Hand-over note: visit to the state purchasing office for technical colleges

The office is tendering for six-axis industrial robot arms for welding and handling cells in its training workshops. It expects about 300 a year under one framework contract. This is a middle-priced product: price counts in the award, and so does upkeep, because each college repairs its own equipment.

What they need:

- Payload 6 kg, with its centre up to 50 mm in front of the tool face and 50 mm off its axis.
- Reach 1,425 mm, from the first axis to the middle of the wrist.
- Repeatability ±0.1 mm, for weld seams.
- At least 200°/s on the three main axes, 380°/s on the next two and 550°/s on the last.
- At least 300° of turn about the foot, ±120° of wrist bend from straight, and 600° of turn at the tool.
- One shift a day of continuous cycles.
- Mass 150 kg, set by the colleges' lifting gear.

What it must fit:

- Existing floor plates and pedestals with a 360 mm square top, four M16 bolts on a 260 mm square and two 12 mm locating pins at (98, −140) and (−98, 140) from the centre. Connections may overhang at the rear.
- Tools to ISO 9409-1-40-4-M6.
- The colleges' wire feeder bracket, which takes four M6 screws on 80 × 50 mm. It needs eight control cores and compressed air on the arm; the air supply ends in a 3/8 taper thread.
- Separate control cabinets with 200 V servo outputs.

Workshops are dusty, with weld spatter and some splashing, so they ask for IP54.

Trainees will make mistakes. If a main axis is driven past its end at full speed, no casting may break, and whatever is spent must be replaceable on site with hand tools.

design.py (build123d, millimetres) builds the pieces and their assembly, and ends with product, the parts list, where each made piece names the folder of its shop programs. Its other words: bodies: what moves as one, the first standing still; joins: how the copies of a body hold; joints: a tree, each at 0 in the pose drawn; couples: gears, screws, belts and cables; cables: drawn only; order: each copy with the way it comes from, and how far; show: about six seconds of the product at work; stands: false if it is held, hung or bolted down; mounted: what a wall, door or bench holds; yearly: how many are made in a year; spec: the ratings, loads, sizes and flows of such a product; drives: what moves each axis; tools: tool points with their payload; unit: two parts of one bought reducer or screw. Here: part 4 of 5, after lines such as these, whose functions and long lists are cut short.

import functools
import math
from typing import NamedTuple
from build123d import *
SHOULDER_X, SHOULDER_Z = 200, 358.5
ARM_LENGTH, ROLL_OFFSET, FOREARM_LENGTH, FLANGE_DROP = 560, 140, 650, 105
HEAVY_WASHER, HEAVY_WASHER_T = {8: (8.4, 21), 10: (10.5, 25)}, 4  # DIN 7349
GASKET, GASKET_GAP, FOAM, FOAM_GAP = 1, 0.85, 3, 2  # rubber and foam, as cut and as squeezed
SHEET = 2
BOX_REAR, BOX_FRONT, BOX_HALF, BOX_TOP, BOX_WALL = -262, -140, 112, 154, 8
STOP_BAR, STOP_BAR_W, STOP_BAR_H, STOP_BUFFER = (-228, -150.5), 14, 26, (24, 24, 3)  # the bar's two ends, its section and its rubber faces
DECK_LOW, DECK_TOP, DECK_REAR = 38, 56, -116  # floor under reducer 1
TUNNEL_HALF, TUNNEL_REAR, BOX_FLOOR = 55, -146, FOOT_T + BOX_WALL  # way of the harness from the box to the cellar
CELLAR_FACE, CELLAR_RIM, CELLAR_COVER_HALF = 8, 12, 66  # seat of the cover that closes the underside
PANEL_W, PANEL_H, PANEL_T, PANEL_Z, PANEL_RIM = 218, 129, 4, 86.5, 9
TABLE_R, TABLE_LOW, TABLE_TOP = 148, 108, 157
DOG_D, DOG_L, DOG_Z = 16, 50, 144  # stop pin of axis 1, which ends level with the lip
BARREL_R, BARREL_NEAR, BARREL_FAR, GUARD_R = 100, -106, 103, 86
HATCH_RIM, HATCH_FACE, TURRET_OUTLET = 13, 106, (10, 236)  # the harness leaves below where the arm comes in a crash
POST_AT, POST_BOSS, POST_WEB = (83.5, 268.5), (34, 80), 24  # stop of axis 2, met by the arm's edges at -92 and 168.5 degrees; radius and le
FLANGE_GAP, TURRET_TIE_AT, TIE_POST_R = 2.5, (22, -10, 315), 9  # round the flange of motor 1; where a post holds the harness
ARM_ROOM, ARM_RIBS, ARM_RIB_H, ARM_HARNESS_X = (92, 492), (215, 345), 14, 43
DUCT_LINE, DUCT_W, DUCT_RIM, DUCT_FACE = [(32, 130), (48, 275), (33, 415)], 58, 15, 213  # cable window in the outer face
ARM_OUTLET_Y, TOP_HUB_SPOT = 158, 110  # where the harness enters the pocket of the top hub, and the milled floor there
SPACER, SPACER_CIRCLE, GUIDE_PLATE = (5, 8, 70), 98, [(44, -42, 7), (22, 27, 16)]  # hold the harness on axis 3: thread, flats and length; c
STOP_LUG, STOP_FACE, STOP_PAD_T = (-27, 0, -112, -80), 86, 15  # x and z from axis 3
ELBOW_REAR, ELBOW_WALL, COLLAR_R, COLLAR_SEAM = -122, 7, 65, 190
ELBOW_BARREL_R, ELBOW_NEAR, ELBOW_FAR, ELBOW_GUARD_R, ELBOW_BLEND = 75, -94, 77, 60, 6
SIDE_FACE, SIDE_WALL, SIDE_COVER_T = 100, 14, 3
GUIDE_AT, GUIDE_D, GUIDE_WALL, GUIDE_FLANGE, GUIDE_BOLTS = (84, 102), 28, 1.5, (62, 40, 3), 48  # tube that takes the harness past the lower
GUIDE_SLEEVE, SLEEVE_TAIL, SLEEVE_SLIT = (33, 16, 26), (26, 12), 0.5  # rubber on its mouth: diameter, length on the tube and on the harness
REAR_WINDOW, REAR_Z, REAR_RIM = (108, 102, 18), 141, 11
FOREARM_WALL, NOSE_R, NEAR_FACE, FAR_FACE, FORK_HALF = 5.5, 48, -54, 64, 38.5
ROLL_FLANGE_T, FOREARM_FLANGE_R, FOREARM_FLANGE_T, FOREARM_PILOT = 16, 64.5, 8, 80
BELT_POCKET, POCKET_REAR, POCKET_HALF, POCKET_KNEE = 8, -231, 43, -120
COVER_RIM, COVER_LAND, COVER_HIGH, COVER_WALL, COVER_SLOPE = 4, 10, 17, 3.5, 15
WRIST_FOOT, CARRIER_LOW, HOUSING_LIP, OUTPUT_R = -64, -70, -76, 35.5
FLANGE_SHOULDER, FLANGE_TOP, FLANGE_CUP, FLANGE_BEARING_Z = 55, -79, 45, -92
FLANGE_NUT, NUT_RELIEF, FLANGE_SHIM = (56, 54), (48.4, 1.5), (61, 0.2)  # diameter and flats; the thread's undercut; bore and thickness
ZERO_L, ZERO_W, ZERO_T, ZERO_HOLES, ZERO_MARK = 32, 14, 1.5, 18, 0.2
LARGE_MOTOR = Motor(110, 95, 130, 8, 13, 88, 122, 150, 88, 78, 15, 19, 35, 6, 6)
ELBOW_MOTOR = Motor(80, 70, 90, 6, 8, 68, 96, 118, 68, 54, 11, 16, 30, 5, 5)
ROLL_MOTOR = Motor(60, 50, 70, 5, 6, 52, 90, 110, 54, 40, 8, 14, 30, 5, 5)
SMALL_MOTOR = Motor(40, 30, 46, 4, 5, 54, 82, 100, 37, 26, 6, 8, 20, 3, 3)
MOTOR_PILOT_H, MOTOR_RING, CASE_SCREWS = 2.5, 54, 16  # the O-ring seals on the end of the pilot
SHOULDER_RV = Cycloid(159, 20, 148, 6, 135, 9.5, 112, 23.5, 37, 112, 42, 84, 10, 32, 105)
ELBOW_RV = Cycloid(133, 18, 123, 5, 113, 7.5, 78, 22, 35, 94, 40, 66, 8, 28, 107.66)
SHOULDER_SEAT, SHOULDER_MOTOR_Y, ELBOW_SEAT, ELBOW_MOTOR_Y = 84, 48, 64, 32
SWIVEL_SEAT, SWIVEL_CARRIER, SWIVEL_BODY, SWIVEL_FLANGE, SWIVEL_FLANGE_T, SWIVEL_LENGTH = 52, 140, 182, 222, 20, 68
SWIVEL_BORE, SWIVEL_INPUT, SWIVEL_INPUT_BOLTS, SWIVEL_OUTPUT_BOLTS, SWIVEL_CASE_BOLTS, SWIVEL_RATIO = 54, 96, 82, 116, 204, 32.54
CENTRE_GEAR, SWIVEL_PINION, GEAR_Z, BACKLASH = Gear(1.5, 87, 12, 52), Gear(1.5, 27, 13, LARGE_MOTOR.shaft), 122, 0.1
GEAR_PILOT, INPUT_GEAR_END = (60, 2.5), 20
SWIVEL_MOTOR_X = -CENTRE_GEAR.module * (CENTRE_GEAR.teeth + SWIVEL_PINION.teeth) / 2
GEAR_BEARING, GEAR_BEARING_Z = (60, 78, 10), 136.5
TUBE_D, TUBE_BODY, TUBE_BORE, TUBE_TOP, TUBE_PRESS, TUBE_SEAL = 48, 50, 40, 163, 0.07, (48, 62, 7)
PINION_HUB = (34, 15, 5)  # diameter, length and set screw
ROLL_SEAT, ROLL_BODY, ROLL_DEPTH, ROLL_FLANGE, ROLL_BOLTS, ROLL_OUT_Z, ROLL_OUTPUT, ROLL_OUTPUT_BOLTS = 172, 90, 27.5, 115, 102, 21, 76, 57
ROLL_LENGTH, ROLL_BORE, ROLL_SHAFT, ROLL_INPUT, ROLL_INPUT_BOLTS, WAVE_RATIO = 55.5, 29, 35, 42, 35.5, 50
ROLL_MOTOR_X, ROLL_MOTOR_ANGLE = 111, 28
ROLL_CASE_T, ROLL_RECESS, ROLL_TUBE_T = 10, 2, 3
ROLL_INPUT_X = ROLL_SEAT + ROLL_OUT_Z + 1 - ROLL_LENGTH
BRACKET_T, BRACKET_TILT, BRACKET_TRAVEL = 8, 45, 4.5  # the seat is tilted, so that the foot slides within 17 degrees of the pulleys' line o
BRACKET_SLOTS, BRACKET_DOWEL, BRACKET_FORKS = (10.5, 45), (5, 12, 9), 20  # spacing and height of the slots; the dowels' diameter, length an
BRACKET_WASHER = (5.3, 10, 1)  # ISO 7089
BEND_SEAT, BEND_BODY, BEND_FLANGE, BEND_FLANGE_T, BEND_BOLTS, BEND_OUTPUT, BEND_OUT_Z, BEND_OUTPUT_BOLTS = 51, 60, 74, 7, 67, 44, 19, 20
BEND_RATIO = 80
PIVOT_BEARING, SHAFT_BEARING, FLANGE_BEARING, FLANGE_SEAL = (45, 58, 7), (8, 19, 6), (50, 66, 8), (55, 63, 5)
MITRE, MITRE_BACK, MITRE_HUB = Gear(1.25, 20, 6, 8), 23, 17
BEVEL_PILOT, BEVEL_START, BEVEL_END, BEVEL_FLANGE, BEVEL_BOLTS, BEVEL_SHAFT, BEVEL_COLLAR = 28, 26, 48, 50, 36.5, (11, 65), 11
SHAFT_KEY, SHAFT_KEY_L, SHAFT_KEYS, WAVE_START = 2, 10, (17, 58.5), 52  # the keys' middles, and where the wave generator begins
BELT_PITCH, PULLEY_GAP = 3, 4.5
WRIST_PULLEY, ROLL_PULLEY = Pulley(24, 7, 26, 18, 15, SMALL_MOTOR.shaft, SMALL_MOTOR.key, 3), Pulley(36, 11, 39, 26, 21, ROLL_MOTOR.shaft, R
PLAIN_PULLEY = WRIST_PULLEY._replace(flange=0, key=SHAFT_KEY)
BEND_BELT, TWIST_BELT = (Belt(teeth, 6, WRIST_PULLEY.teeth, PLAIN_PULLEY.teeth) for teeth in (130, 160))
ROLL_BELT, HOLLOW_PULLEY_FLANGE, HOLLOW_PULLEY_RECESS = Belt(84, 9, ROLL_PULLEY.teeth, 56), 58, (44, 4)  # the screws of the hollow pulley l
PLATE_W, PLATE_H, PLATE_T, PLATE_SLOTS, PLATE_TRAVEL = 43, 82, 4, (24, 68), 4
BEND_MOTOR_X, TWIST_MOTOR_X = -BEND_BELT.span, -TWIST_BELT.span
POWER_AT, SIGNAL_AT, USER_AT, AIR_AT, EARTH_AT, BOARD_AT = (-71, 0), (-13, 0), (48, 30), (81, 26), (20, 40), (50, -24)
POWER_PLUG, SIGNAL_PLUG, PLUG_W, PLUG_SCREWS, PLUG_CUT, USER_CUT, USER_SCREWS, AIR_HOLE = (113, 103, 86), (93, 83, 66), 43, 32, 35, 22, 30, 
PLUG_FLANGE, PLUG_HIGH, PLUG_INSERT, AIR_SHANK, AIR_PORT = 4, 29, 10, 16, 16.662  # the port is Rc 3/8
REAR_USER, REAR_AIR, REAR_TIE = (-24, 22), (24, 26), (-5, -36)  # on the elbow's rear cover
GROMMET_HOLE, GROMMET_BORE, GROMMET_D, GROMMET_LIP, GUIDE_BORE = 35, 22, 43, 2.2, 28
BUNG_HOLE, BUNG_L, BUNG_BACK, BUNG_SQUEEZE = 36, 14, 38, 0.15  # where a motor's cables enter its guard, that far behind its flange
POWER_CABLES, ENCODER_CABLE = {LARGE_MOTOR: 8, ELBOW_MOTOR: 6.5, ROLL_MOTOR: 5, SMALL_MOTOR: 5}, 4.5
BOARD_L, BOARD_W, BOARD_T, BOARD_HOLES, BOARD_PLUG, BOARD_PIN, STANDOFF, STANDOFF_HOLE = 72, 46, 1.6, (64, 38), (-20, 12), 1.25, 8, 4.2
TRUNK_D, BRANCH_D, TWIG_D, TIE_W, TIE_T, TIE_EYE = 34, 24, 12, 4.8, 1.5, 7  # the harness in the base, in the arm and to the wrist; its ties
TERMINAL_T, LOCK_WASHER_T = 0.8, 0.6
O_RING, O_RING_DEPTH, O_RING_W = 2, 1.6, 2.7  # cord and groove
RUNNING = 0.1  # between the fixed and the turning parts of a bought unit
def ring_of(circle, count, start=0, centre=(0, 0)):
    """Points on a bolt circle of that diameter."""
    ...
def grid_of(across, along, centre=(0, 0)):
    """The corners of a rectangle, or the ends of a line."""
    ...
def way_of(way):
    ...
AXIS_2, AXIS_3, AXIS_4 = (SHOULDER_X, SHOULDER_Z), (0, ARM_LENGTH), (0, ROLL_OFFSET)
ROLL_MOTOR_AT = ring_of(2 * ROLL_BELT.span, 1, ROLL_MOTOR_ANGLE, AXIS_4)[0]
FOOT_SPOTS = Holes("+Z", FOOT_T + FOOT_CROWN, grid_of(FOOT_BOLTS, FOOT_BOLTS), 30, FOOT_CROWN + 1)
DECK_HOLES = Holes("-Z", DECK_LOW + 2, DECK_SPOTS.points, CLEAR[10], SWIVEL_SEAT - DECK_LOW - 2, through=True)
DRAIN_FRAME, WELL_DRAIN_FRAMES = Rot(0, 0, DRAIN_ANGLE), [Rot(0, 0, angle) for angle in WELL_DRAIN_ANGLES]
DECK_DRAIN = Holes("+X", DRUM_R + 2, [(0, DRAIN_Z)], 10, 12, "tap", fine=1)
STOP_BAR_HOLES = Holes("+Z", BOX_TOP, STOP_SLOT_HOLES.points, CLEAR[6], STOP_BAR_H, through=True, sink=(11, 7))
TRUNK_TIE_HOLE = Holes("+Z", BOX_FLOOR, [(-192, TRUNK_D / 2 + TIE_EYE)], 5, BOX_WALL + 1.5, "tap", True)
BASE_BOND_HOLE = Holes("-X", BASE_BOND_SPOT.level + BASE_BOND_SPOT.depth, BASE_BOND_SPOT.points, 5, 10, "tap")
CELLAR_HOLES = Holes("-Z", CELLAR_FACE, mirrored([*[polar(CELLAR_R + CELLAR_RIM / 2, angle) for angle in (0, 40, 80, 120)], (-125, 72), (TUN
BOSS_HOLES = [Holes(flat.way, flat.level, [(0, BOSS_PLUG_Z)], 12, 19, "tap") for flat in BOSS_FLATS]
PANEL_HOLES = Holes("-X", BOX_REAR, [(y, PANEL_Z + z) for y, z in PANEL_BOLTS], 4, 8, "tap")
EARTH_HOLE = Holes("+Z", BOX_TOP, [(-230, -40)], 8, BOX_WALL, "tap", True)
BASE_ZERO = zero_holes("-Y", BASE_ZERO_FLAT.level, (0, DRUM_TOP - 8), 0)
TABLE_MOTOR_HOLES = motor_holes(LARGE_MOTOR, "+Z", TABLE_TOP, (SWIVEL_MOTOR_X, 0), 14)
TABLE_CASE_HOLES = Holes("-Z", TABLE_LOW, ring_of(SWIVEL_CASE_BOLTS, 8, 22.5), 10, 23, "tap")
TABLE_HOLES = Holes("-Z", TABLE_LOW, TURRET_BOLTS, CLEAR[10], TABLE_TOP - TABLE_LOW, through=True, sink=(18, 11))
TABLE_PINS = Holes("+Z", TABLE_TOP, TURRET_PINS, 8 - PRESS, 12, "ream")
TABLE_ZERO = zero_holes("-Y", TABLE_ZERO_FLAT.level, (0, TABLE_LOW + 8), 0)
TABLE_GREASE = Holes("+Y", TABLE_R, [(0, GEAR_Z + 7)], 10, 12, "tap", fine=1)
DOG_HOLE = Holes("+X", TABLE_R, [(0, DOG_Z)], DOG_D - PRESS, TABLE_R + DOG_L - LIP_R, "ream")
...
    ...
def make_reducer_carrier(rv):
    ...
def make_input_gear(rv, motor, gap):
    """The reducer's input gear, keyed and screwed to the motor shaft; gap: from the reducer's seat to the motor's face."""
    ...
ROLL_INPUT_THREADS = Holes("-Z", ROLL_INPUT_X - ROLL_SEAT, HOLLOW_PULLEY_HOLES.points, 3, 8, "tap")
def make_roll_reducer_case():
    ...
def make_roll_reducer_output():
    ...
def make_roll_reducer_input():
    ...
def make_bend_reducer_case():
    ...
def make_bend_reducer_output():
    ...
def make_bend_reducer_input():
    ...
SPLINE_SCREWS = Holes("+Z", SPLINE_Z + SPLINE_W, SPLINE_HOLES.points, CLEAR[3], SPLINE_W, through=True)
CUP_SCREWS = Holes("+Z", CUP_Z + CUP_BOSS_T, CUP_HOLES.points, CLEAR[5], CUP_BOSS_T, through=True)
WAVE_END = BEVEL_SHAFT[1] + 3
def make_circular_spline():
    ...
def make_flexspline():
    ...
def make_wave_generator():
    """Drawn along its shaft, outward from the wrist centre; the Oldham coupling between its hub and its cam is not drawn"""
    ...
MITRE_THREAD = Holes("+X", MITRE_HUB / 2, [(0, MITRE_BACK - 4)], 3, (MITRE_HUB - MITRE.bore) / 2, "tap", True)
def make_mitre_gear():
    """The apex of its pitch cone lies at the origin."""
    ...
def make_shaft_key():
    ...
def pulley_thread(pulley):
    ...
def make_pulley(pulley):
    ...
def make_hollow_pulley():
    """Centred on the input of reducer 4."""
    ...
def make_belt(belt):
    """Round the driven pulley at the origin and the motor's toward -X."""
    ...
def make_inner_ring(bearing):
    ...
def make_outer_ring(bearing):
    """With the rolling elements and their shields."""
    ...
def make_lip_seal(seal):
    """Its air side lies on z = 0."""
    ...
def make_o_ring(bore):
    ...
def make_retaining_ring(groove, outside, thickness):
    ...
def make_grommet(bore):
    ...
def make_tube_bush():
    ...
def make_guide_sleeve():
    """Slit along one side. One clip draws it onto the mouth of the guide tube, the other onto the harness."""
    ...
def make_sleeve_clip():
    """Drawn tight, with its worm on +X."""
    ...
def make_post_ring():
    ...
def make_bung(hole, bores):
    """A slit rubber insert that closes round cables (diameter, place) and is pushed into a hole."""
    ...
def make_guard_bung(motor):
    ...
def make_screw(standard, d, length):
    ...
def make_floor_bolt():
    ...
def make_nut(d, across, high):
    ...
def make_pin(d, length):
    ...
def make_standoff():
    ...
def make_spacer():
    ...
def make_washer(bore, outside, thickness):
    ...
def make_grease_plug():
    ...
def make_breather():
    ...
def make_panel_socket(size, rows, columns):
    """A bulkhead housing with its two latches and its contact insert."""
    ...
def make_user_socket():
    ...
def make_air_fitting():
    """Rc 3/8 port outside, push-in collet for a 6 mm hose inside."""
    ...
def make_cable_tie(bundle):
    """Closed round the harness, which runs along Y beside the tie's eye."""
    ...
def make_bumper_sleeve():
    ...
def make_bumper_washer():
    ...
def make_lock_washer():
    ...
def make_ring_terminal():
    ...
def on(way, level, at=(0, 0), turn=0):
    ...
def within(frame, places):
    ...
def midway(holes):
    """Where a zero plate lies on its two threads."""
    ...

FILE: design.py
def set_screw(thread, length, seat):
    """Where a set screw sits when its tip bears that far from the shaft's axis."""
    return thread.places(seat + length - thread.level)[0]


def pulley_screw(place, pulley):
    """It bears on the key."""
    return place * set_screw(pulley_thread(pulley), 4, key_top(pulley.bore, pulley.key))


SHOULDER = Pos(SHOULDER_X, 0, SHOULDER_Z)
ELBOW = SHOULDER * Pos(0, 0, ARM_LENGTH)
WRIST = ELBOW * Pos(FOREARM_LENGTH, 0, ROLL_OFFSET)
COVER_STACK = GASKET_GAP + SHEET
PANEL = on("+X", BOX_REAR - GASKET_GAP - PANEL_T, (0, PANEL_Z))
TURRET_COVER, DUCT_COVER = on("-Y", HATCH_FACE + COVER_STACK), SHOULDER * on("-Y", DUCT_FACE + COVER_STACK)
REAR_COVER, SIDE_COVER = ELBOW * on("+X", ELBOW_REAR - COVER_STACK, (0, REAR_Z)), ELBOW * on("-Y", SIDE_FACE + SIDE_COVER_T)
BASE_COVER, ROOF_COVER = Pos(0, 0, CELLAR_FACE - COVER_STACK), ROOF_LAND * Pos(0, 0, FOAM_GAP)
ON_GASKET, BOARD = Pos(0, 0, GASKET_GAP - GASKET), PANEL * Pos(*BOARD_AT, STANDOFF)
SWIVEL_UNIT, SHOULDER_UNIT, ELBOW_UNIT = Pos(0, 0, SWIVEL_SEAT), on("+Y", SHOULDER_SEAT, AXIS_2), ELBOW * on("+Y", ELBOW_SEAT)
ROLL_UNIT, BEND_UNIT = ELBOW * on("+X", ROLL_SEAT, AXIS_4), WRIST * on("-Y", BEND_SEAT)
ROLL_FLANGE_PLACE, BRACKET = ELBOW * on("+X", COLLAR_SEAM + 1, AXIS_4), ELBOW * on("+X", ROLL_MOTOR_X, ROLL_MOTOR_AT)
ROLL_BELT_LINE, ROLL_BELT_X = Rot(0, 0, ROLL_MOTOR_ANGLE + 180), ROLL_INPUT_X - ROLL_PULLEY.face / 2
ROLL_MOTOR_PLACE, BRACKET_LAND = BRACKET * Rot(0, 0, 180), ELBOW * BRACKET_FRAME
ROLL_ROTOR, ROLL_INPUT_PLACE = (frame * ROLL_BELT_LINE * Rot(0, 0, turn) for frame, turn in zip((BRACKET, ROLL_UNIT), ROLL_BELT.turns))
ROLL_PULLEY_PLACE, HOLLOW_PULLEY = ROLL_ROTOR * on("-Z", ROLL_INPUT_X + 1 - ROLL_MOTOR_X), ROLL_INPUT_PLACE * Pos(0, 0, ROLL_INPUT_THREADS.level - ROLL_PULLEY.face)
LARGE_MOTORS = [on("-Z", TABLE_TOP, (SWIVEL_MOTOR_X, 0)), on("+Y", SHOULDER_MOTOR_Y, AXIS_2, 180)]
ELBOW_MOTOR_PLACE = ELBOW * on("+Y", ELBOW_MOTOR_Y, turn=-90)

PLATES = [WRIST * on("+Y", FAR_FLOOR, (BEND_MOTOR_X, 0)), WRIST * on("-Y", NEAR_FLOOR, (TWIST_MOTOR_X, 0))]
SMALL_MOTORS = [PLATES[0] * Rot(0, 0, -90), PLATES[1] * Rot(0, 0, 90)]
SWIVEL_PINION_PLACE = LARGE_MOTORS[0] * Pos(0, 0, TABLE_TOP - GEAR_Z - CENTRE_GEAR.width - 0.5 - PINION_HUB[1])
BEVEL_HUBS = [WRIST * on("-Y", 0), WRIST * on("-Z", 0)]
BEVEL_SHAFTS = [BEVEL_HUBS[0], BEVEL_HUBS[1] * Rot(0, 0, 180 / MITRE.teeth)]
SHAFT_BEARINGS = [hub * Pos(0, 0, z) for hub in BEVEL_HUBS for z in (BEVEL_START, BEVEL_END - SHAFT_BEARING[2])]
PULLEYS = [place * Pos(0, 0, PULLEY_GAP) for place in SMALL_MOTORS]
PLAIN_PULLEYS = [WRIST * on(way, floor) * Pos(0, 0, PULLEY_GAP) for way, floor in (("+Y", FAR_FLOOR), ("-Y", NEAR_FLOOR))]
BELT_LINE = Pos(0, 0, 1 + WRIST_PULLEY.face / 2)
ZEROS = [(Pos(), BASE_ZERO), (Pos(), TABLE_ZERO), (Pos(), TURRET_ZERO), (SHOULDER, ARM_ZEROS[0]), (SHOULDER, ARM_ZEROS[1]), (ELBOW, ELBOW_ZEROS[0]), (ELBOW, ELBOW_ZEROS[1]),
         (ROLL_FLANGE_PLACE, ROLL_ZERO), (WRIST, NOSE_ZERO), (WRIST, WRIST_ZERO)]
GREASE_PLUGS = [*TABLE_GREASE.places(-0.5), *SHOULDER_GREASE.places(), *within(SHOULDER, HUB_DRAINS[0].places() + HUB_DRAINS[1].places()), *within(ELBOW, ELBOW_GREASE.places()),
                *within(DRAIN_FRAME, DECK_DRAIN.places(-1.5)), *within(WRIST, WRIST_GREASE.places())]
GROMMETS = [TURRET_COVER * Pos(*TURRET_OUTLET), DUCT_COVER * Pos(*DUCT_LINE[0])]
STOP_BUFFERS = [on(way, side * STOP_BAR_W / 2, (STOP_BAR[1] - STOP_BUFFER[0] / 2 - 1, BOX_TOP - STOP_BAR_H / 2)) for way, side in (("+Y", 1), ("-Y", -1))]
STOP_POST, TUBE_BUSHES = on("+Y", POST_FLOOR, POST_AT), [Pos(0, 0, TUBE_TOP), on("-Z", DECK_LOW)]
ARM_BUNG, GUIDE_PLATE_PLACE = SHOULDER * on("+Z", ARM_ROOM[1] - 1, (0, ARM_OUTLET_Y)), ELBOW * on("-Y", SPACER_HOLES.level + SPACER[2] + SHEET)
GUIDE_MOUTH = ELBOW * Plane(guide_stations()[-1][0], (0, 1, 0), guide_stations()[-1][1]).location
SLEEVE_CLIPS = [GUIDE_MOUTH * Pos(0, 0, z / 2) for z in (-GUIDE_SLEEVE[1], GUIDE_SLEEVE[2] - SLEEVE_TAIL[1])]
WRIST_TIES = [REAR_COVER * on("+Z", SHEET, REAR_TIE, -90), WRIST * on("-Y", FAR_FLOOR - BELT_POCKET, FOREARM_TIE_HOLE.points[0], -90)]
POWER_SOCKET, SIGNAL_SOCKET = PANEL * on("-Z", 0, POWER_AT), PANEL * on("-Z", 0, SIGNAL_AT)
USER_SOCKETS = [PANEL * on("-Z", 0, USER_AT), REAR_COVER * on("-Z", 0, REAR_USER)]
AIR_FITTINGS = [PANEL * on("-Z", 0, AIR_AT), REAR_COVER * on("-Z", 0, REAR_AIR)]
EARTH_SEATS = [PANEL * on("+Z", PANEL_T, EARTH_AT), BASE_BOND_HOLE.places()[0] * Rot(0, 0, 180), SHOULDER * ARM_BOND_HOLE.places()[0] * Rot(0, 0, 180)]
EARTH_TERMINALS = [seat * Pos(0, 0, LOCK_WASHER_T) for seat in EARTH_SEATS]  # each on a toothed washer that bites into bare metal
TRUNK_TIES = [TRUNK_TIE_HOLE.places()[0] * Rot(0, 0, 90), TURRET_TIE_HOLE.places()[0] * Rot(0, 0, 180)]
GUARD_BUNGS = [motor * on("+X", radius - 3, (0, -BUNG_BACK)) for motor, radius in ((LARGE_MOTORS[1], GUARD_R), (ELBOW_MOTOR_PLACE, ELBOW_GUARD_R))]
O_RING_SEAT = O_RING_DEPTH - O_RING / 2


class Screws(NamedTuple):
    standard: str
    d: int
    length: int
    places: list

    def copies(self):
        return [place * make_screw(*self[:3]) for place in self.places]


CAP, BUTTON, GRUB = "ISO4762", "ISO7380", "ISO4026"
SCREWS = {
    "Boss screw": Screws(CAP, 12, 16, [holes.places()[0] for holes in BOSS_HOLES]),
    "Earth screw": Screws(CAP, 8, 10, EARTH_HOLE.places()),  # for the cell's bonding strap
    "Panel screw": Screws(BUTTON, 4, 10, PANEL_HOLES.places(GASKET_GAP + PANEL_T)),
    "Socket screw": Screws(CAP, 4, 8, within(PANEL, [place for holes in SOCKET_THREADS for place in holes.places(PLUG_FLANGE)])),
    "User socket screw": Screws(CAP, 3, 8, within(PANEL, USER_THREADS.places(PLUG_FLANGE))),
    "Rear socket screw": Screws(CAP, 3, 10, within(REAR_COVER, REAR_USER_HOLES.places(PLUG_FLANGE))),
    "Bond screw": Screws(CAP, 5, 10, [terminal * Pos(0, 0, TERMINAL_T) for terminal in EARTH_TERMINALS[1:]]),
    "Base cover screw": Screws(BUTTON, 4, 8, CELLAR_HOLES.places(COVER_STACK)),
    "Roof cover screw": Screws(BUTTON, 4, 10, within(ROOF_COVER, ROOF_HOLES.places(SHEET))),
    "Board screw": Screws(BUTTON, 3, 6, [BOARD * Pos(*at, BOARD_T) for at in grid_of(*BOARD_HOLES)]),
    "Tie screw": Screws(CAP, 5, 10, TRUNK_TIE_HOLE.places(TIE_T) + TURRET_TIE_HOLE.places(TIE_T) + within(SHOULDER, ARM_TIE_HOLES.places(TIE_T))),
    "Wrist tie screw": Screws(BUTTON, 5, 16, [tie * on("-Z", -wall) for tie, wall in zip(WRIST_TIES, (SHEET, BELT_POCKET))]),
    "Deck screw": Screws(CAP, 10, 30, DECK_HOLES.places()),
    "Swivel case screw": Screws(CAP, 10, 40, TABLE_CASE_HOLES.places(SWIVEL_FLANGE_T)),
    "Centre gear screw": Screws(CAP, 5, 16, within(Pos(0, 0, GEAR_Z), CENTRE_GEAR_HOLES.places())),
    "Swivel pinion set screw": Screws(GRUB, 5, 5, [SWIVEL_PINION_PLACE * set_screw(PINION_THREAD, 5, key_top(LARGE_MOTOR.shaft, LARGE_MOTOR.key))]),
    "Swivel motor screw": Screws(CAP, 8, 25, TABLE_MOTOR_HOLES.places(LARGE_MOTOR.flange)),
    "Turret screw": Screws(CAP, 10, 55, TABLE_HOLES.places()),
    "Stop bar screw": Screws(CAP, 6, 30, STOP_BAR_HOLES.places()),
    "Turret cover screw": Screws(BUTTON, 4, 8, HATCH_HOLES.places(COVER_STACK)),
    "Shoulder case screw": Screws(CAP, 6, 30, SHOULDER_CASE_HOLES.places(SHOULDER_RV.flange_t)),
    "Shoulder motor screw": Screws(CAP, 8, 25, SHOULDER_MOTOR_HOLES.places(LARGE_MOTOR.flange)),
    "Shoulder gear screw": Screws(CAP, 6, 35, [SHOULDER_UNIT * Pos(0, 0, INPUT_GEAR_END)]),
    "Shoulder hub screw": Screws(CAP, 10, 40, within(SHOULDER, HUB_HOLES[0].places(HEAVY_WASHER_T))),
    "Elbow hub screw": Screws(CAP, 8, 35, within(SHOULDER, HUB_HOLES[1].places(HEAVY_WASHER_T))),
    "Guide plate screw": Screws(CAP, 5, 10, within(SHOULDER, SPACER_HOLES.places(SPACER[2] + SHEET))),
    "Guide screw": Screws(CAP, 5, 16, within(ELBOW, GUIDE_HOLES.places(GUIDE_FLANGE[2]))),
    "Duct cover screw": Screws(BUTTON, 4, 10, within(SHOULDER, DUCT_HOLES.places(COVER_STACK))),
    "Bumper screw": Screws(CAP, 8, 20, within(SHOULDER, BUMPER_HOLE.places(BUMPER_WEB + WASHER_T))),
    "Stop pad screw": Screws(BUTTON, 4, 10, within(SHOULDER, STOP_HOLES.places(STOP_PAD_T - STOP_PAD_HOLES.sink[1]))),
    "Elbow case screw": Screws(CAP, 5, 30, within(ELBOW, ELBOW_CASE_HOLES.places(ELBOW_RV.flange_t))),
    "Elbow motor screw": Screws(CAP, 6, 20, within(ELBOW, ELBOW_MOTOR_HOLES.places(ELBOW_MOTOR.flange))),
    "Elbow gear screw": Screws(CAP, 5, 35, [ELBOW_UNIT * Pos(0, 0, INPUT_GEAR_END)]),
    "Roll case screw": Screws(CAP, 4, 20, within(ELBOW, ROLL_CASE_HOLES.places(ROLL_CASE_T))),
    "Hollow pulley screw": Screws(CAP, 3, 12, within(HOLLOW_PULLEY, HOLLOW_PULLEY_HOLES.places())),
    "Roll pulley set screw": Screws(GRUB, 4, 4, [pulley_screw(ROLL_PULLEY_PLACE, ROLL_PULLEY)]),
    "Roll motor screw": Screws(CAP, 5, 14, within(ROLL_MOTOR_PLACE, motor_screws(ROLL_MOTOR).places())),
    "Small motor screw": Screws(CAP, 4, 10, [motor * place for motor in SMALL_MOTORS for place in motor_screws(SMALL_MOTOR).places()]),
    "Bracket screw": Screws(CAP, 5, 20, within(BRACKET_LAND, BRACKET_HOLES.places(BRACKET_T + BRACKET_WASHER[2]))),
    "Side cover screw": Screws(BUTTON, 4, 10, within(ELBOW, SIDE_HOLES.places(SIDE_COVER_T))),
    "Rear cover screw": Screws(BUTTON, 4, 10, within(ELBOW, REAR_HOLES.places(COVER_STACK))),
    "Box screw": Screws(CAP, 6, 10, within(ELBOW, BOX_SCREW_HOLE.places())),
    "Roll flange screw": Screws(CAP, 4, 16, within(ROLL_FLANGE_PLACE, ROLL_FLANGE_HOLES.places())),
    "Roll tube screw": Screws(CAP, 3, 8, within(ROLL_FLANGE_PLACE, ROLL_TUBE_HOLES.places(ROLL_TUBE_T))),
    "Forearm screw": Screws(CAP, 5, 20, within(ROLL_FLANGE_PLACE, ROLL_FLANGE_THREADS.places(FOREARM_FLANGE_T))),
    "Bend case screw": Screws(CAP, 3, 16, within(WRIST, BEND_CASE_HOLES.places(BEND_FLANGE_T))),
    "Plate screw": Screws(CAP, 4, 12, within(WRIST, [place for holes in PLATE_HOLES[::-1] for place in holes.places(PLATE_T)])),
    "Pulley set screw": Screws(GRUB, 3, 4, [pulley_screw(*pair) for motor, plain in zip(PULLEYS, PLAIN_PULLEYS) for pair in ((motor, WRIST_PULLEY), (plain, PLAIN_PULLEY))]),
    "Near cover screw": Screws(CAP, 4, 12, within(WRIST, NEAR_COVER_HOLES.places(COVER_RIM))),
    "Far cover screw": Screws(CAP, 4, 12, within(WRIST, FAR_COVER_HOLES.places(COVER_RIM))),
    "Wrist screw": Screws(CAP, 4, 16, within(WRIST, BEND_WEB_SCREWS.places())),
    "Bevel hub screw": Screws(CAP, 3, 16, [hub * place for hub in BEVEL_HUBS for place in BEVEL_HOLES.places()]),
    "Mitre set screw": Screws(GRUB, 3, 4, [shaft * set_screw(MITRE_THREAD, 4, key_top(MITRE.bore, SHAFT_KEY)) for shaft in BEVEL_SHAFTS]),
    "Wave generator screw": Screws(CAP, 4, 10, [BEVEL_SHAFTS[1] * Pos(0, 0, WAVE_END)]),
    "Spline screw": Screws(CAP, 3, 12, within(WRIST, SPLINE_SCREWS.places())),
    "Flexspline screw": Screws(CAP, 5, 10, within(WRIST, CUP_SCREWS.places())),
    "Corner screw": Screws(CAP, 5, 25, within(WRIST, WRIST_CORNER_HOLES.places(WRIST_FOOT - HOUSING_LIP))),
    "Zero plate screw": Screws(BUTTON, 3, 5, [frame * place for frame, holes in ZEROS for place in holes.places(ZERO_T)]),
}

if __name__ == "__main__":
    assembly = Compound(children=[
        Pos() * make_base(),  # Base-1
        *[place * make_floor_bolt() for place in FOOT_SPOTS.places(-FOOT_SPOTS.depth)],  # Floor bolt
        BASE_COVER * make_base_cover(),  # Base cover-1
        BASE_COVER * Pos(0, 0, SHEET) * ON_GASKET * make_base_gasket(),  # Base gasket-1
        *[place * make_cable_tie(TRUNK_D) for place in TRUNK_TIES],  # Trunk tie
        Pos() * make_cable_tube(),  # Cable tube-1
        *[place * make_tube_bush() for place in TUBE_BUSHES],  # Tube bush
        Pos() * make_stop_bar(),  # Stop bar-1
        *[place * make_stop_buffer() for place in STOP_BUFFERS],  # Stop buffer
        PANEL * make_connector_panel(),  # Connector panel-1
        PANEL * Pos(0, 0, PANEL_T) * ON_GASKET * make_panel_gasket(),  # Panel gasket-1
        POWER_SOCKET * make_panel_socket(POWER_PLUG, 10, 4),  # Power socket-1
        SIGNAL_SOCKET * make_panel_socket(SIGNAL_PLUG, 7, 6),  # Signal socket-1
        *[place * make_user_socket() for place in USER_SOCKETS],  # User socket
        *[place * make_air_fitting() for place in AIR_FITTINGS],  # Air fitting
        *[place * on("-Z", -thick) * make_nut(14, 17, 4) for place, thick in zip(AIR_FITTINGS, (PANEL_T, SHEET))],  # Bulkhead nut
        PANEL * Pos(*EARTH_AT) * make_pin(5, 12),  # Earth stud-1
        *[place * make_ring_terminal() for place in EARTH_TERMINALS],  # Earth terminal
        *[place * make_lock_washer() for place in EARTH_SEATS],  # Earth washer
        EARTH_TERMINALS[0] * Pos(0, 0, TERMINAL_T) * make_nut(5, 8, 4.7),  # Earth nut-1
        *[REAR_COVER * Pos(*at, SHEET) * make_nut(3, 5.5, 2.4) for at in REAR_USER_HOLES.points],  # Rear socket nut
        *[PANEL * Pos(*at) * make_standoff() for at in grid_of(*BOARD_HOLES, BOARD_AT)],  # Standoff
        BOARD * make_battery_board(),  # Battery board-1
        SWIVEL_UNIT * make_swivel_reducer_carrier(),  # Swivel reducer carrier-1
        SWIVEL_UNIT * make_swivel_reducer_case(),  # Swivel reducer case-1
        SWIVEL_UNIT * make_swivel_reducer_input(),  # Swivel reducer input-1
        SWIVEL_UNIT * Pos(0, 0, O_RING_SEAT) * make_o_ring(CARRIER_RING),  # Swivel carrier O-ring-1
        SWIVEL_UNIT * Pos(0, 0, SWIVEL_SHOULDER + 6) * make_o_ring(spigot_ring(SWIVEL_BODY)),  # Swivel case O-ring-1
        Pos(0, 0, GEAR_Z) * make_centre_gear(),  # Centre gear-1
        Pos(0, 0, GEAR_BEARING_Z) * make_inner_ring(GEAR_BEARING),  # Gear bearing inner-1
        Pos(0, 0, GEAR_BEARING_Z) * make_outer_ring(GEAR_BEARING),  # Gear bearing outer-1
        on("-Z", TABLE_TOP) * make_lip_seal(TUBE_SEAL),  # Tube seal-1
        Pos() * make_swivel_table(),  # Swivel table-1
        DOG_HOLE.places(-DOG_HOLE.depth)[0] * make_pin(DOG_D, DOG_L),  # Stop pin-1
        *[place * make_pin(8, 24) for place in TABLE_PINS.places(-TABLE_PINS.depth)],  # Dowel
        *[place * make_motor_stator(LARGE_MOTOR) for place in LARGE_MOTORS],  # Large motor stator
        *[place * make_motor_rotor(LARGE_MOTOR) for place in LARGE_MOTORS],  # Large motor rotor
        *[place * make_motor_brake(LARGE_MOTOR) for place in LARGE_MOTORS],  # Large motor brake
        *[place * make_motor_encoder(LARGE_MOTOR) for place in LARGE_MOTORS],  # Large motor encoder
        SWIVEL_PINION_PLACE * make_swivel_pinion(),  # Swivel pinion-1
        Pos() * make_turret(),  # Turret-1
        STOP_POST * make_stop_post(),  # Stop post-1
        STOP_POST * Pos(0, 0, POST_RING_Z) * make_post_ring(),  # Buffer ring-1
        ROOF_COVER * make_roof_cover(),  # Roof cover-1
        ROOF_COVER * Pos(0, 0, -FOAM) * make_roof_gasket(),  # Roof gasket-1
        *[place * Pos(0, 0, MOTOR_PILOT_H + O_RING_SEAT) * make_o_ring(MOTOR_RING) for place in (*LARGE_MOTORS, ELBOW_MOTOR_PLACE)],  # Motor O-ring
        GUARD_BUNGS[0] * make_guard_bung(LARGE_MOTOR),  # Shoulder bung-1
        GUARD_BUNGS[1] * make_guard_bung(ELBOW_MOTOR),  # Elbow bung-1
        TURRET_COVER * make_turret_cover(),  # Turret cover-1
        TURRET_COVER * Pos(0, 0, SHEET) * ON_GASKET * make_turret_gasket(),  # Turret gasket-1
        SHOULDER_UNIT * make_reducer_case(SHOULDER_RV),  # Shoulder reducer case-1
        SHOULDER_UNIT * make_reducer_carrier(SHOULDER_RV),  # Shoulder reducer carrier-1
        SHOULDER_UNIT * Rot(0, 0, 180) * make_input_gear(SHOULDER_RV, LARGE_MOTOR, SHOULDER_SEAT - SHOULDER_MOTOR_Y),  # Shoulder reducer input-1
        SHOULDER_UNIT * Pos(0, 0, -SHOULDER_RV.spigot / 2) * make_o_ring(spigot_ring(SHOULDER_RV.body)),  # Shoulder case O-ring-1
        *[unit * Pos(0, 0, rv.output - O_RING_SEAT) * make_o_ring(OUTPUT_RING) for unit, rv in ((SHOULDER_UNIT, SHOULDER_RV), (ELBOW_UNIT, ELBOW_RV))],  # Hub O-ring
        SHOULDER * make_lower_arm(),  # Lower arm-1
        *[SHOULDER * place * make_washer(*HEAVY_WASHER[10], HEAVY_WASHER_T) for place in HUB_HOLES[0].places()],  # Shoulder hub washer
        *[SHOULDER * place * make_washer(*HEAVY_WASHER[8], HEAVY_WASHER_T) for place in HUB_HOLES[1].places()],  # Elbow hub washer
        ARM_BUNG * make_bung(BUNG_HOLE, [(GROMMET_BORE, (0, 0))]),  # Arm bung-1
        *[SHOULDER * place * make_spacer() for place in SPACER_HOLES.places()],  # Spacer
        GUIDE_PLATE_PLACE * make_guide_plate(),  # Guide plate-1
        GUIDE_PLATE_PLACE * make_grommet(GUIDE_BORE),  # Guide grommet-1
        *[SHOULDER * place * make_cable_tie(BRANCH_D) for place in ARM_TIE_HOLES.places()],  # Arm tie
        DUCT_COVER * make_duct_cover(),  # Duct cover-1
        DUCT_COVER * Pos(0, 0, SHEET) * ON_GASKET * make_duct_gasket(),  # Duct gasket-1

        SHOULDER * on("-Y", BUMPER_FLAT.level, BUMPER_MIDDLE) * make_bumper(),  # Bumper-1
        SHOULDER * BUMPER_HOLE.places()[0] * make_bumper_sleeve(),  # Bumper sleeve-1
        SHOULDER * BUMPER_HOLE.places(BUMPER_WEB)[0] * make_bumper_washer(),  # Bumper washer-1
        SHOULDER * midway(STOP_HOLES) * Rot(0, 0, -90) * make_stop_pad(),  # Stop pad-1
        ELBOW_UNIT * make_reducer_case(ELBOW_RV),  # Elbow reducer case-1
        ELBOW_UNIT * make_reducer_carrier(ELBOW_RV),  # Elbow reducer carrier-1
        ELBOW_UNIT * Rot(0, 0, -90) * make_input_gear(ELBOW_RV, ELBOW_MOTOR, ELBOW_SEAT - ELBOW_MOTOR_Y),  # Elbow reducer input-1
        ELBOW_UNIT * Pos(0, 0, -ELBOW_RV.spigot / 2) * make_o_ring(spigot_ring(ELBOW_RV.body)),  # Elbow case O-ring-1
        ELBOW_MOTOR_PLACE * make_motor_stator(ELBOW_MOTOR),  # Elbow motor stator-1
        ELBOW_MOTOR_PLACE * make_motor_rotor(ELBOW_MOTOR),  # Elbow motor rotor-1
        ELBOW_MOTOR_PLACE * make_motor_brake(ELBOW_MOTOR),  # Elbow motor brake-1
        ELBOW_MOTOR_PLACE * make_motor_encoder(ELBOW_MOTOR),  # Elbow motor encoder-1
        ELBOW * make_elbow_housing(),  # Elbow housing-1
        REAR_COVER * make_rear_cover(),  # Rear cover-1
        REAR_COVER * Pos(0, 0, SHEET) * ON_GASKET * make_rear_gasket(),  # Rear gasket-1
        SIDE_COVER * make_side_cover(),  # Side cover-1
        BRACKET * make_motor_bracket(),  # Motor bracket-1
        *[BRACKET_LAND * place * make_washer(*BRACKET_WASHER) for place in BRACKET_HOLES.places(BRACKET_T)],  # Bracket washer
        *[BRACKET_LAND * place * make_pin(*BRACKET_DOWEL[:2]) for place in BRACKET_PINS.places(-BRACKET_PINS.depth)],  # Bracket dowel
        ELBOW * make_guide_tube(),  # Guide tube-1
        ELBOW * on("+Y", SIDE_FACE, GUIDE_AT) * make_guide_flange(),  # Guide flange-1
        ELBOW * on("+Y", SIDE_FACE, GUIDE_AT) * make_guide_bush(),  # Guide bush-1
        GUIDE_MOUTH * make_guide_sleeve(),  # Guide sleeve-1
        *[place * make_sleeve_clip() for place in SLEEVE_CLIPS],  # Sleeve clip
        *[place * make_cable_tie(TWIG_D) for place in WRIST_TIES],  # Wrist tie
        *[place * Pos(0, 0, TIE_T) * make_nut(5, 8, 4.7) for place in WRIST_TIES],  # Wrist tie nut
        ELBOW * GREASE_CAP_HOLE.places()[0] * make_breather(),  # Breather-1
        *[place * make_motor_stator(SMALL_MOTOR) for place in SMALL_MOTORS],  # Small motor stator
        *[place * make_motor_rotor(SMALL_MOTOR) for place in SMALL_MOTORS],  # Small motor rotor
        *[place * make_motor_brake(SMALL_MOTOR) for place in SMALL_MOTORS],  # Small motor brake
        *[place * make_motor_encoder(SMALL_MOTOR) for place in SMALL_MOTORS],  # Small motor encoder
        ROLL_MOTOR_PLACE * make_motor_stator(ROLL_MOTOR),  # Roll motor stator-1
        ROLL_ROTOR * make_motor_rotor(ROLL_MOTOR),  # Roll motor rotor-1
        ROLL_MOTOR_PLACE * make_motor_brake(ROLL_MOTOR),  # Roll motor brake-1
        ROLL_MOTOR_PLACE * make_motor_encoder(ROLL_MOTOR),  # Roll motor encoder-1
        ROLL_PULLEY_PLACE * make_pulley(ROLL_PULLEY),  # Roll pulley-1
        HOLLOW_PULLEY * make_hollow_pulley(),  # Hollow pulley-1
        ELBOW * on("+X", ROLL_BELT_X, AXIS_4) * ROLL_BELT_LINE * make_belt(ROLL_BELT),  # Roll belt-1
        ROLL_UNIT * make_roll_reducer_case(),  # Roll reducer case-1
        ROLL_UNIT * make_roll_reducer_output(),  # Roll reducer output-1
        ROLL_INPUT_PLACE * make_roll_reducer_input(),  # Roll reducer input-1
        ROLL_UNIT * Pos(0, 0, -6) * make_o_ring(spigot_ring(ROLL_BODY)),  # Roll case O-ring-1
        ROLL_FLANGE_PLACE * make_roll_flange(),  # Roll flange-1
        ROLL_FLANGE_PLACE * Pos(0, 0, ROLL_FLANGE_FRONT) * make_roll_tube(),  # Roll tube-1
        WRIST * make_forearm(),  # Forearm-1
        WRIST * on("-Y", NEAR_FACE) * make_near_cover(),  # Near cover-1
        WRIST * on("+Y", FAR_FACE) * make_far_cover(),  # Far cover-1
        *[place * make_motor_plate() for place in PLATES],  # Motor plate
        *[place * make_pulley(WRIST_PULLEY) for place in PULLEYS],  # Pulley
        *[place * make_pulley(PLAIN_PULLEY) for place in PLAIN_PULLEYS],  # Plain pulley
        PLAIN_PULLEYS[0] * BELT_LINE * make_belt(BEND_BELT),  # Bend belt-1
        PLAIN_PULLEYS[1] * BELT_LINE * make_belt(TWIST_BELT),  # Twist belt-1
        BEND_UNIT * make_bend_reducer_case(),  # Bend reducer case-1
        BEND_UNIT * make_bend_reducer_output(),  # Bend reducer output-1
        BEND_UNIT * make_bend_reducer_input(),  # Bend reducer input-1
        BEND_UNIT * Pos(0, 0, 3) * make_o_ring(spigot_ring(BEND_BODY)),  # Bend case O-ring-1
        WRIST * on("+Y", NEAR_FLOOR) * make_inner_ring(PIVOT_BEARING),  # Pivot bearing inner-1
        WRIST * on("+Y", NEAR_FLOOR) * make_outer_ring(PIVOT_BEARING),  # Pivot bearing outer-1
        WRIST * make_wrist_body(),  # Wrist body-1
        *[place * make_bevel_hub() for place in BEVEL_HUBS],  # Bevel hub
        *[place * make_bevel_shaft() for place in BEVEL_SHAFTS],  # Bevel shaft
        *[place * Pos(0, 0, middle) * make_shaft_key() for place in BEVEL_SHAFTS for middle in SHAFT_KEYS],  # Shaft key
        *[place * make_mitre_gear() for place in BEVEL_SHAFTS],  # Mitre gear
        *[place * make_inner_ring(SHAFT_BEARING) for place in SHAFT_BEARINGS],  # Shaft bearing inner
        *[place * make_outer_ring(SHAFT_BEARING) for place in SHAFT_BEARINGS],  # Shaft bearing outer
        *[place * Pos(0, 0, BEVEL_END) * make_retaining_ring(CIRCLIP_GROOVE, 11, CIRCLIP) for place in BEVEL_SHAFTS],  # Circlip
        BEVEL_SHAFTS[1] * make_wave_generator(),  # Wave generator-1
        WRIST * make_circular_spline(),  # Circular spline-1
        WRIST * make_flexspline(),  # Flexspline-1
        WRIST * make_spline_carrier(),  # Spline carrier-1
        WRIST * make_output_housing(),  # Output housing-1
        WRIST * Pos(0, 0, FLANGE_BEARING_Z) * make_inner_ring(FLANGE_BEARING),  # Flange bearing inner-1
        WRIST * Pos(0, 0, FLANGE_BEARING_Z) * make_outer_ring(FLANGE_BEARING),  # Flange bearing outer-1
        WRIST * make_flange_nut(),  # Flange nut-1
        WRIST * Pos(0, 0, FLANGE_BEARING_TOP) * make_washer(FLANGE_SHIM[0], FLANGE_BEARING[1] - RUNNING, FLANGE_SHIM[1]),  # Flange shim-1
        WRIST * Pos(0, 0, HOUSING_END + 0.5) * make_lip_seal(FLANGE_SEAL),  # Flange seal-1
        WRIST * make_tool_flange(),  # Tool flange-1
        *[place * make_grommet(GROMMET_BORE) for place in GROMMETS],  # Grommet
        *[place * make_grease_plug() for place in GREASE_PLUGS],  # Grease plug
        *[frame * midway(holes) * make_zero_plate() for frame, holes in ZEROS],  # Zero plate
        *SCREWS["Boss screw"].copies(),  # Boss screw
        *SCREWS["Earth screw"].copies(),  # Earth screw
        *SCREWS["Panel screw"].copies(),  # Panel screw
        *SCREWS["Socket screw"].copies(),  # Socket screw
        *SCREWS["User socket screw"].copies(),  # User socket screw
        *SCREWS["Rear socket screw"].copies(),  # Rear socket screw
        *SCREWS["Bond screw"].copies(),  # Bond screw
        *SCREWS["Base cover screw"].copies(),  # Base cover screw
        *SCREWS["Roof cover screw"].copies(),  # Roof cover screw
        *SCREWS["Board screw"].copies(),  # Board screw
        *SCREWS["Tie screw"].copies(),  # Tie screw
        *SCREWS["Wrist tie screw"].copies(),  # Wrist tie screw
        *SCREWS["Deck screw"].copies(),  # Deck screw
        *SCREWS["Swivel case screw"].copies(),  # Swivel case screw
        *SCREWS["Centre gear screw"].copies(),  # Centre gear screw
        *SCREWS["Swivel pinion set screw"].copies(),  # Swivel pinion set screw
        *SCREWS["Swivel motor screw"].copies(),  # Swivel motor screw
        *SCREWS["Turret screw"].copies(),  # Turret screw
        *SCREWS["Stop bar screw"].copies(),  # Stop bar screw
        *SCREWS["Turret cover screw"].copies(),  # Turret cover screw
        *SCREWS["Shoulder case screw"].copies(),  # Shoulder case screw
        *SCREWS["Shoulder motor screw"].copies(),  # Shoulder motor screw
        *SCREWS["Shoulder gear screw"].copies(),  # Shoulder gear screw
        *SCREWS["Shoulder hub screw"].copies(),  # Shoulder hub screw
        *SCREWS["Elbow hub screw"].copies(),  # Elbow hub screw
        *SCREWS["Guide plate screw"].copies(),  # Guide plate screw
        *SCREWS["Guide screw"].copies(),  # Guide screw
        *SCREWS["Duct cover screw"].copies(),  # Duct cover screw
        *SCREWS["Bumper screw"].copies(),  # Bumper screw
        *SCREWS["Stop pad screw"].copies(),  # Stop pad screw
        *SCREWS["Elbow case screw"].copies(),  # Elbow case screw
        *SCREWS["Elbow motor screw"].copies(),  # Elbow motor screw
        *SCREWS["Elbow gear screw"].copies(),  # Elbow gear screw
        *SCREWS["Roll case screw"].copies(),  # Roll case screw
        *SCREWS["Hollow pulley screw"].copies(),  # Hollow pulley screw
        *SCREWS["Roll pulley set screw"].copies(),  # Roll pulley set screw
        *SCREWS["Roll motor screw"].copies(),  # Roll motor screw
        *SCREWS["Small motor screw"].copies(),  # Small motor screw
        *SCREWS["Bracket screw"].copies(),  # Bracket screw
        *SCREWS["Side cover screw"].copies(),  # Side cover screw
        *SCREWS["Rear cover screw"].copies(),  # Rear cover screw
        *SCREWS["Box screw"].copies(),  # Box screw
        *SCREWS["Roll flange screw"].copies(),  # Roll flange screw
        *SCREWS["Roll tube screw"].copies(),  # Roll tube screw
        *SCREWS["Forearm screw"].copies(),  # Forearm screw
        *SCREWS["Bend case screw"].copies(),  # Bend case screw
        *SCREWS["Plate screw"].copies(),  # Plate screw
        *SCREWS["Pulley set screw"].copies(),  # Pulley set screw
        *SCREWS["Near cover screw"].copies(),  # Near cover screw
        *SCREWS["Far cover screw"].copies(),  # Far cover screw
        *SCREWS["Wrist screw"].copies(),  # Wrist screw
        *SCREWS["Bevel hub screw"].copies(),  # Bevel hub screw
        *SCREWS["Mitre set screw"].copies(),  # Mitre set screw
        *SCREWS["Wave generator screw"].copies(),  # Wave generator screw
        *SCREWS["Spline screw"].copies(),  # Spline screw
        *SCREWS["Flexspline screw"].copies(),  # Flexspline screw
        *SCREWS["Corner screw"].copies(),  # Corner screw
        *SCREWS["Zero plate screw"].copies(),  # Zero plate screw
    ])


# ---- The product
def made(name, material, finish, *holes):
    piece = {"folder": name.lower().replace(" ", "_"), "material": material, "finish": finish}
    threads = tapped(*holes)
    return {name: {**piece, "threads": threads} if threads else piece}


def tapped(*holes):
    return [{**thread, "from": list(thread["from"]), "to": list(thread["to"])} for pattern in holes for thread in pattern.threads()]


def bought(name, grams, material="steel", finish="steel", **more):
    return {"bought": name, "material": material, "finish": finish, "grams": grams, **more}


def male(d, pitch, length):
    return [{"male": True, "d": d, "pitch": pitch, "from": [0, 0, 0], "to": [0, 0, -length]}]


def motor_pieces(name, motor, rating, top, grams, cap):
    sold = f"AC servo motor {rating}, {motor.frame} frame, 200 V, 3000 rpm rated and {top} at most, IP65, with keyed shaft, oil seal, 24 V brake and 17-bit absolute encoder"
    return {f"{name} stator": bought(sold, grams[0], "aluminium", "black paint"),
            f"{name} rotor": bought(sold, grams[1], threads=tapped(shaft_thread(motor))),
            f"{name} brake": bought(sold, grams[2], "steel", "black paint"),
            f"{name} encoder": bought(sold, grams[3], "aluminium", cap)}


def bearing_pieces(name, sold, grams):
    return {f"{name} inner": bought(sold, round(0.35 * grams, 1), "bearing steel 100Cr6"), f"{name} outer": bought(sold, round(0.65 * grams, 1), "bearing steel 100Cr6")}


def o_ring(bore):
    return {"bought": f"ORING {bore:g}x{O_RING}"}


COUNTS = {"Floor bolt": 4, "Standoff": 4, "Shoulder hub washer": 9, "Elbow hub washer": 9, **{name: len(screws.places) for name, screws in SCREWS.items()},
          **dict.fromkeys(("Trunk tie", "Arm tie", "Rear socket nut", "User socket", "Air fitting", "Dowel", "Motor plate", "Stop buffer", "Spacer", "Bracket washer", "Bracket dowel", "Sleeve clip"), 2)}


def copies(*names):
    """The copies of these pieces; (name, 2, 3) picks the second and the third."""
    picked = [name if isinstance(name, tuple) else (name, *range(1, COUNTS.get(name, 1) + 1)) for name in names]
    return [f"{name}-{number}" for name, *numbers in picked for number in numbers]


def motor_parts(name, number=1, parts=("stator", "rotor", "brake", "encoder")):
    return [(f"{name} motor {part}", number) for part in parts]


def motor_case(name, number=1):
    return motor_parts(name, number, ("stator", "brake", "encoder"))


def some(name, group, size):
    """The copies that make up one of several like groups."""
    return (name, *range((group - 1) * size + 1, group * size + 1))


def zero_marks(*numbers):
    return [part for number in numbers for part in (("Zero plate", number), some("Zero plate screw", number, 2))]


def wrist_tie(number):
    return [(name, number) for name in ("Wrist tie screw", "Wrist tie", "Wrist tie nut")]


def unit(name, *parts):
    return [f"{name} {part}" for part in parts]


def rings(name, number=1):
    return [(f"{name} inner", number), (f"{name} outer", number)]


def spot(place):
    return [round(v, 3) for v in place.position]


def heading(place):
    return [round(v, 4) for v in Plane(place).z_dir]


def hinge(name, parent, body, place, axis, travel=None):
    return {"name": name, "type": "hinge", "on": parent, "moves": body, "at": spot(place), "axis": list(way_of(axis)), **({"range": travel} if travel else {})}


def put(way, travel, *names):
    return {"put": [name for name in names if name[0] == "@"] or copies(*names), "from": list(way_of(way)) if isinstance(way, str) else way, "travel": travel}


def first(*names):
    return {"put": copies(*names)}


def built(name, way, travel, *steps):
    """A group that is built aside, and the step that puts it in."""
    return [{"group": name, "steps": list(steps)}, put(way, travel, "@" + name)]


def reducer_steps(name, parts, way, *more):
    return built(f"{name.lower()} reducer", way, 130, first(*unit(f"{name} reducer", *parts)), put(("-" if way[0] == "+" else "+") + way[1], 45, f"{name} case O-ring"), *more)


def cartridge_steps(number, way, *more):
    """A bevel shaft in its hub, with bearings, keys and mitre gear."""
    inward = "+" + way[1]
    return [*built(f"bevel shaft {number}", way, 90, first(("Bevel shaft", number)), put(way, 45, *rings("Shaft bearing", 2 * number - 1)), put(way, 45, ("Bevel hub", number)),
                   put(way, 30, *rings("Shaft bearing", 2 * number)), put(way, 25, ("Circlip", number)),
                   put(heading(SCREWS["Mitre set screw"].places[number - 1]), 25, some("Shaft key", number, 2)), put(inward, 25, ("Mitre gear", number)),
                   screw_in("Mitre set screw", number), *more),
            put(way, 60, some("Bevel hub screw", number, 4))]


def screw_in(name, number=1, travel=15):
    return put(heading(SCREWS[name].places[number - 1]), travel, (name, number))


def looped(belt):
    return {"put": copies(belt), "in_place": "wound"}  # the endless belt is slipped over its pulleys, and the motor slid to tension it


def belt_steps(number, way, belt):
    """A wrist motor on its plate, both pulleys and the belt."""
    inward = ("-" if way[0] == "+" else "+") + way[1]
    return [*built(f"wrist motor {number}", way, 130, first(("Motor plate", number)), put(inward, 40, *motor_parts("Small", number)), put(inward, 110, some("Small motor screw", number, 4))),
            put(way, 30, some("Plate screw", number, 4)), put(way, 30, ("Pulley", number), ("Plain pulley", number)),
            *[screw_in("Pulley set screw", k, 60) for k in (2 * number - 1, 2 * number)], looped(belt)]


def by_path(path, *names):
    return {"put": copies(*names), "path": path}


def socket_steps(number, screws):
    return [put("-X", 30, ("User socket", number)), put("-X", 40, screws), put("-X", 30, ("Air fitting", number)), put("+X", 25, ("Bulkhead nut", number))]


def zero_steps():
    ways = [heading(frame * midway(holes)) for frame, holes in ZEROS]
    return [put(way, 20, part) for number, way in enumerate(ways, 1) for part in zero_marks(number)]


def harness(*stations):
    """Stations (body, place, direction), each with a plane that follows the bundle without twisting it."""
    run, across, last = [], Vector(0, 1, 0), Vector(1, 0, 0)
    for body, place, way in stations:
        way = Vector(way).normalized()
        if last.cross(way).length > 0.001:
            across = across.rotate(Axis((0, 0, 0), last.cross(way)), last.get_angle(way))
        run.append((body, Plane(place.position, across, way)))
        last = way
    return run


def along(run, slot):
    return [[body, spot(plane.location * Pos(*slot)), heading(plane.location)] for body, plane in run]


def through(body, place, way):
    return [body, spot(place), [round(v, 4) for v in Vector(way).normalized()]]


def into(body, place):
    """The end of a cable, in a plug that looks along its Z."""
    return [body, spot(place), [-v for v in heading(place)]]


def from_socket(socket, u, v):
    return through("base", socket * Pos(u, v, -PLUG_INSERT), (1, 0, 0))


def cable(d, finish, *points):
    return {"d": d, "finish": finish, "through": list(points)}


TRUNK_Z, TRUNK_BEND, BRANCH_Y = 19, 30, ARM_TIE_HOLES.level + TIE_T + BRANCH_D / 2
TIE_MIDDLE = Pos(-TWIG_D / 2 - TIE_EYE, 0, TWIG_D / 2 + TIE_T)
LEGS = [
    # through the base and up axis 1
    [("base", Pos(TRUNK_TIE_HOLE.points[0][0], 0, BOX_FLOOR + TIE_T + TRUNK_D / 2), (1, 0, 0)), ("base", Pos(-140, 0, 37), (1, 0, -0.4)),
     ("base", Pos(-85, 0, TRUNK_Z), (1, 0, 0)), ("base", Pos(-TRUNK_BEND, 0, TRUNK_Z), (1, 0, 0)), ("base", Pos(0, 0, TRUNK_Z + TRUNK_BEND), (0, 0, 1)),
     ("turret", Pos(0, 0, TUBE_TOP + 10), (0, 0, 1)), ("turret", Pos(*TURRET_TIE_AT), (0, 0, 1))],
    # round axis 2 and into the lower arm
    [("turret", Pos(18, 28, 353), (0, 1, 0)), ("turret", Pos(12, 64, 315), (0, 0, -1)), ("turret", GROMMETS[0] * Pos(0, 0, 3), (0, 1, 0)),
     ("turret", Pos(25, 245, TURRET_OUTLET[1] + 8), (0.45, 1, 0.15)), ("lower arm", SHOULDER * Pos(-55, 305, 35), (0.7, 0, 0.7)), ("lower arm", GROMMETS[1] * Pos(0, 0, -3), (0, -1, 0)),
     ("lower arm", SHOULDER * Pos(ARM_HARNESS_X, BRANCH_Y, ARM_RIBS[0] - 5), (0, 0, 1))],
    # out along axis 3, in a loop that swings outside the arm, and through the guide tube
    [("lower arm", SHOULDER * Pos(ARM_HARNESS_X, BRANCH_Y, ARM_RIBS[1] + 5), (0, 0, 1)), ("lower arm", ARM_BUNG * Pos(0, 0, -10), (0, 0, 1)), ("lower arm", ARM_BUNG * Pos(0, 0, BUNG_L + 10), (0, 0, 1)),
     ("lower arm", GUIDE_PLATE_PLACE * Pos(0, 0, -4), (0, 1, 0)), ("elbow housing", ELBOW * Pos(-60, 242, 0), (-1, 0.15, 0)), ("elbow housing", ELBOW * Pos(-160, 246, 105), (0, 0, 1)),
     ("elbow housing", GUIDE_MOUTH * Pos(0, 0, GUIDE_SLEEVE[2]), (1, 0, 0)), *[("elbow housing", ELBOW * Pos(at), -way) for at, way in guide_stations()[::-1]]],
    # back through the elbow housing
    [("elbow housing", ELBOW * Pos(58, 38, 104), (-1, -0.7, 0))],
    # from the rear cover along axis 4
    [("elbow housing", ELBOW * Pos(-80, 32, 116), (-1, 0, 0)), ("elbow housing", WRIST_TIES[0] * TIE_MIDDLE, (0, -1, 0)), ("elbow housing", ELBOW * Pos(-82, -34, 128), (1, 0, 0.2)),
     ("elbow housing", ELBOW * Pos(20, -4, ROLL_OFFSET), (1, 0.1, 0)), ("elbow housing", ELBOW * Pos(105, 0, ROLL_OFFSET), (1, 0, 0)), ("forearm", ELBOW * Pos(235, 0, ROLL_OFFSET), (1, 0, 0)),
     ("forearm", WRIST * Pos(-275, 20, 24), (1, 0.3, 0.35)), ("forearm", WRIST_TIES[1] * TIE_MIDDLE, (1, 0, 0))]]
TO_TURRET, TO_ARM, TO_GUIDE, TO_ELBOW, TO_WRIST = (harness(*[station for leg in LEGS[:count] for station in leg]) for count in range(1, len(LEGS) + 1))
CORE, SHELL = ring_of(7.2, 4, 45), ring_of(16.8, 6)


def motor_cables(axis, motor, place, body, run, slots, lead=()):
    """Power and brake cable, then encoder cable, from the panel to one motor; lead: the stations between harness and plugs."""
    pins = [from_socket(POWER_SOCKET, 0, 13 * axis - 45), from_socket(SIGNAL_SOCKET, 0, 9 * axis - 32)]
    ends = [place * Pos(plug) for plug in motor_plugs(motor)]
    return [cable(size, finish, pin, *along(run, slot), *[through(body, end * Pos(*shift), Plane(place).from_local_coords(way) - place.position) for shift, way in lead], into(body, end))
            for size, finish, pin, slot, end in zip((POWER_CABLES[motor], ENCODER_CABLE), ("black rubber", "grey rubber"), pins, slots, ends)]


def guard_lead(motor, radius, swing):
    """From a plug of the motor back through the bung in its guard; swing: how far the bend dips toward the motor."""
    plug = motor_plugs(motor)[0]
    return [((radius - 3 + BUNG_L / 2 - plug.X, 0, -BUNG_BACK - plug.Z), (-1, 0, 0)), ((-swing, 0, -BUNG_BACK - plug.Z - 3.3 * POWER_CABLES[motor]), (0, 0, -1))]


def earth_wire(pole, *points):
    return cable(3.5, "green rubber", from_socket(POWER_SOCKET, *pole), *points)


ORANGE, RED_BROWN = "#ee6420 paint", "#8e4038 paint"
IRON, ALLOY, MILD, GEAR_STEEL = "ductile iron", "aluminium 6061-T6", "steel DC01", "case-hardening steel 16MnCr5"
CAST_ALLOY = "aluminium A356"  # heat-treated to T6 before machining, which is no step of its own here
SWIVEL_SOLD, SHOULDER_SOLD, ELBOW_SOLD = (f"cycloidal reducer, size {size}, {ratio}:1, with main bearings and seals"
                                          for size, ratio in (("50C hollow", SWIVEL_RATIO), ("42N", SHOULDER_RV.ratio), ("25N", ELBOW_RV.ratio)))
ROLL_SOLD, BEND_SOLD, TWIST_SOLD = (f"strain wave reducer, {kind}, {ratio}:1" for kind, ratio in (
    ("hollow unit size 25 with crossed roller bearing", WAVE_RATIO), ("flat unit size 17 with crossed roller bearing", BEND_RATIO), ("cup set size 17 with Oldham coupling", WAVE_RATIO)))
PAINTED = ("Forearm screw", "Near cover screw", "Far cover screw", "Corner screw")  # touched in after fitting
BRACKET_WAY, BRACKET_LIFT = heading(BRACKET_LAND * BRACKET_HOLES.places()[0]), BRACKET_DOWEL[1] - BRACKET_DOWEL[2] + 0.25  # off its dowels
CYCLOID_PARTS, WAVE_PARTS = ("case", "carrier", "input"), ("case", "output", "input")

product = {
    "name": "Six-axis industrial robot arm, 6 kg",
    "yearly": 300,
    "pieces": {
        **made("Base", IRON, RED_BROWN), **made("Cable tube", "steel C45", "steel"), **made("Connector panel", "mild steel S235", RED_BROWN), **made("Panel gasket", "rubber NBR", "black rubber"),
        **made("Base cover", MILD, RED_BROWN), **made("Base gasket", "rubber NBR", "black rubber"), **made("Roof cover", MILD, ORANGE), **made("Roof gasket", "foam", "black rubber"),
        **made("Battery board", "FR4", "green plastic"), **made("Swivel table", IRON, ORANGE), **made("Centre gear", GEAR_STEEL, "steel"), **made("Swivel pinion", GEAR_STEEL, "steel"),
        **made("Turret", IRON, ORANGE, POST_THREAD), **made("Turret cover", MILD, ORANGE), **made("Turret gasket", "rubber NBR", "black rubber"),
        **made("Lower arm", CAST_ALLOY, ORANGE), **made("Duct cover", MILD, ORANGE), **made("Duct gasket", "rubber NBR", "black rubber"),
        **made("Bumper", "TPU", "#e8e0d0 plastic"), **made("Stop pad", "TPU", "#e8e0d0 plastic"),  # polyurethane, 60 Shore D
        **made("Elbow housing", CAST_ALLOY, ORANGE), **made("Rear cover", MILD, ORANGE), **made("Rear gasket", "rubber NBR", "black rubber"), **made("Side cover", "mild steel S235", ORANGE),
        **made("Motor bracket", ALLOY, "aluminium"), **made("Guide tube", "mild steel S235", ORANGE), **made("Guide flange", "mild steel S235", ORANGE), **made("Guide plate", MILD, ORANGE),
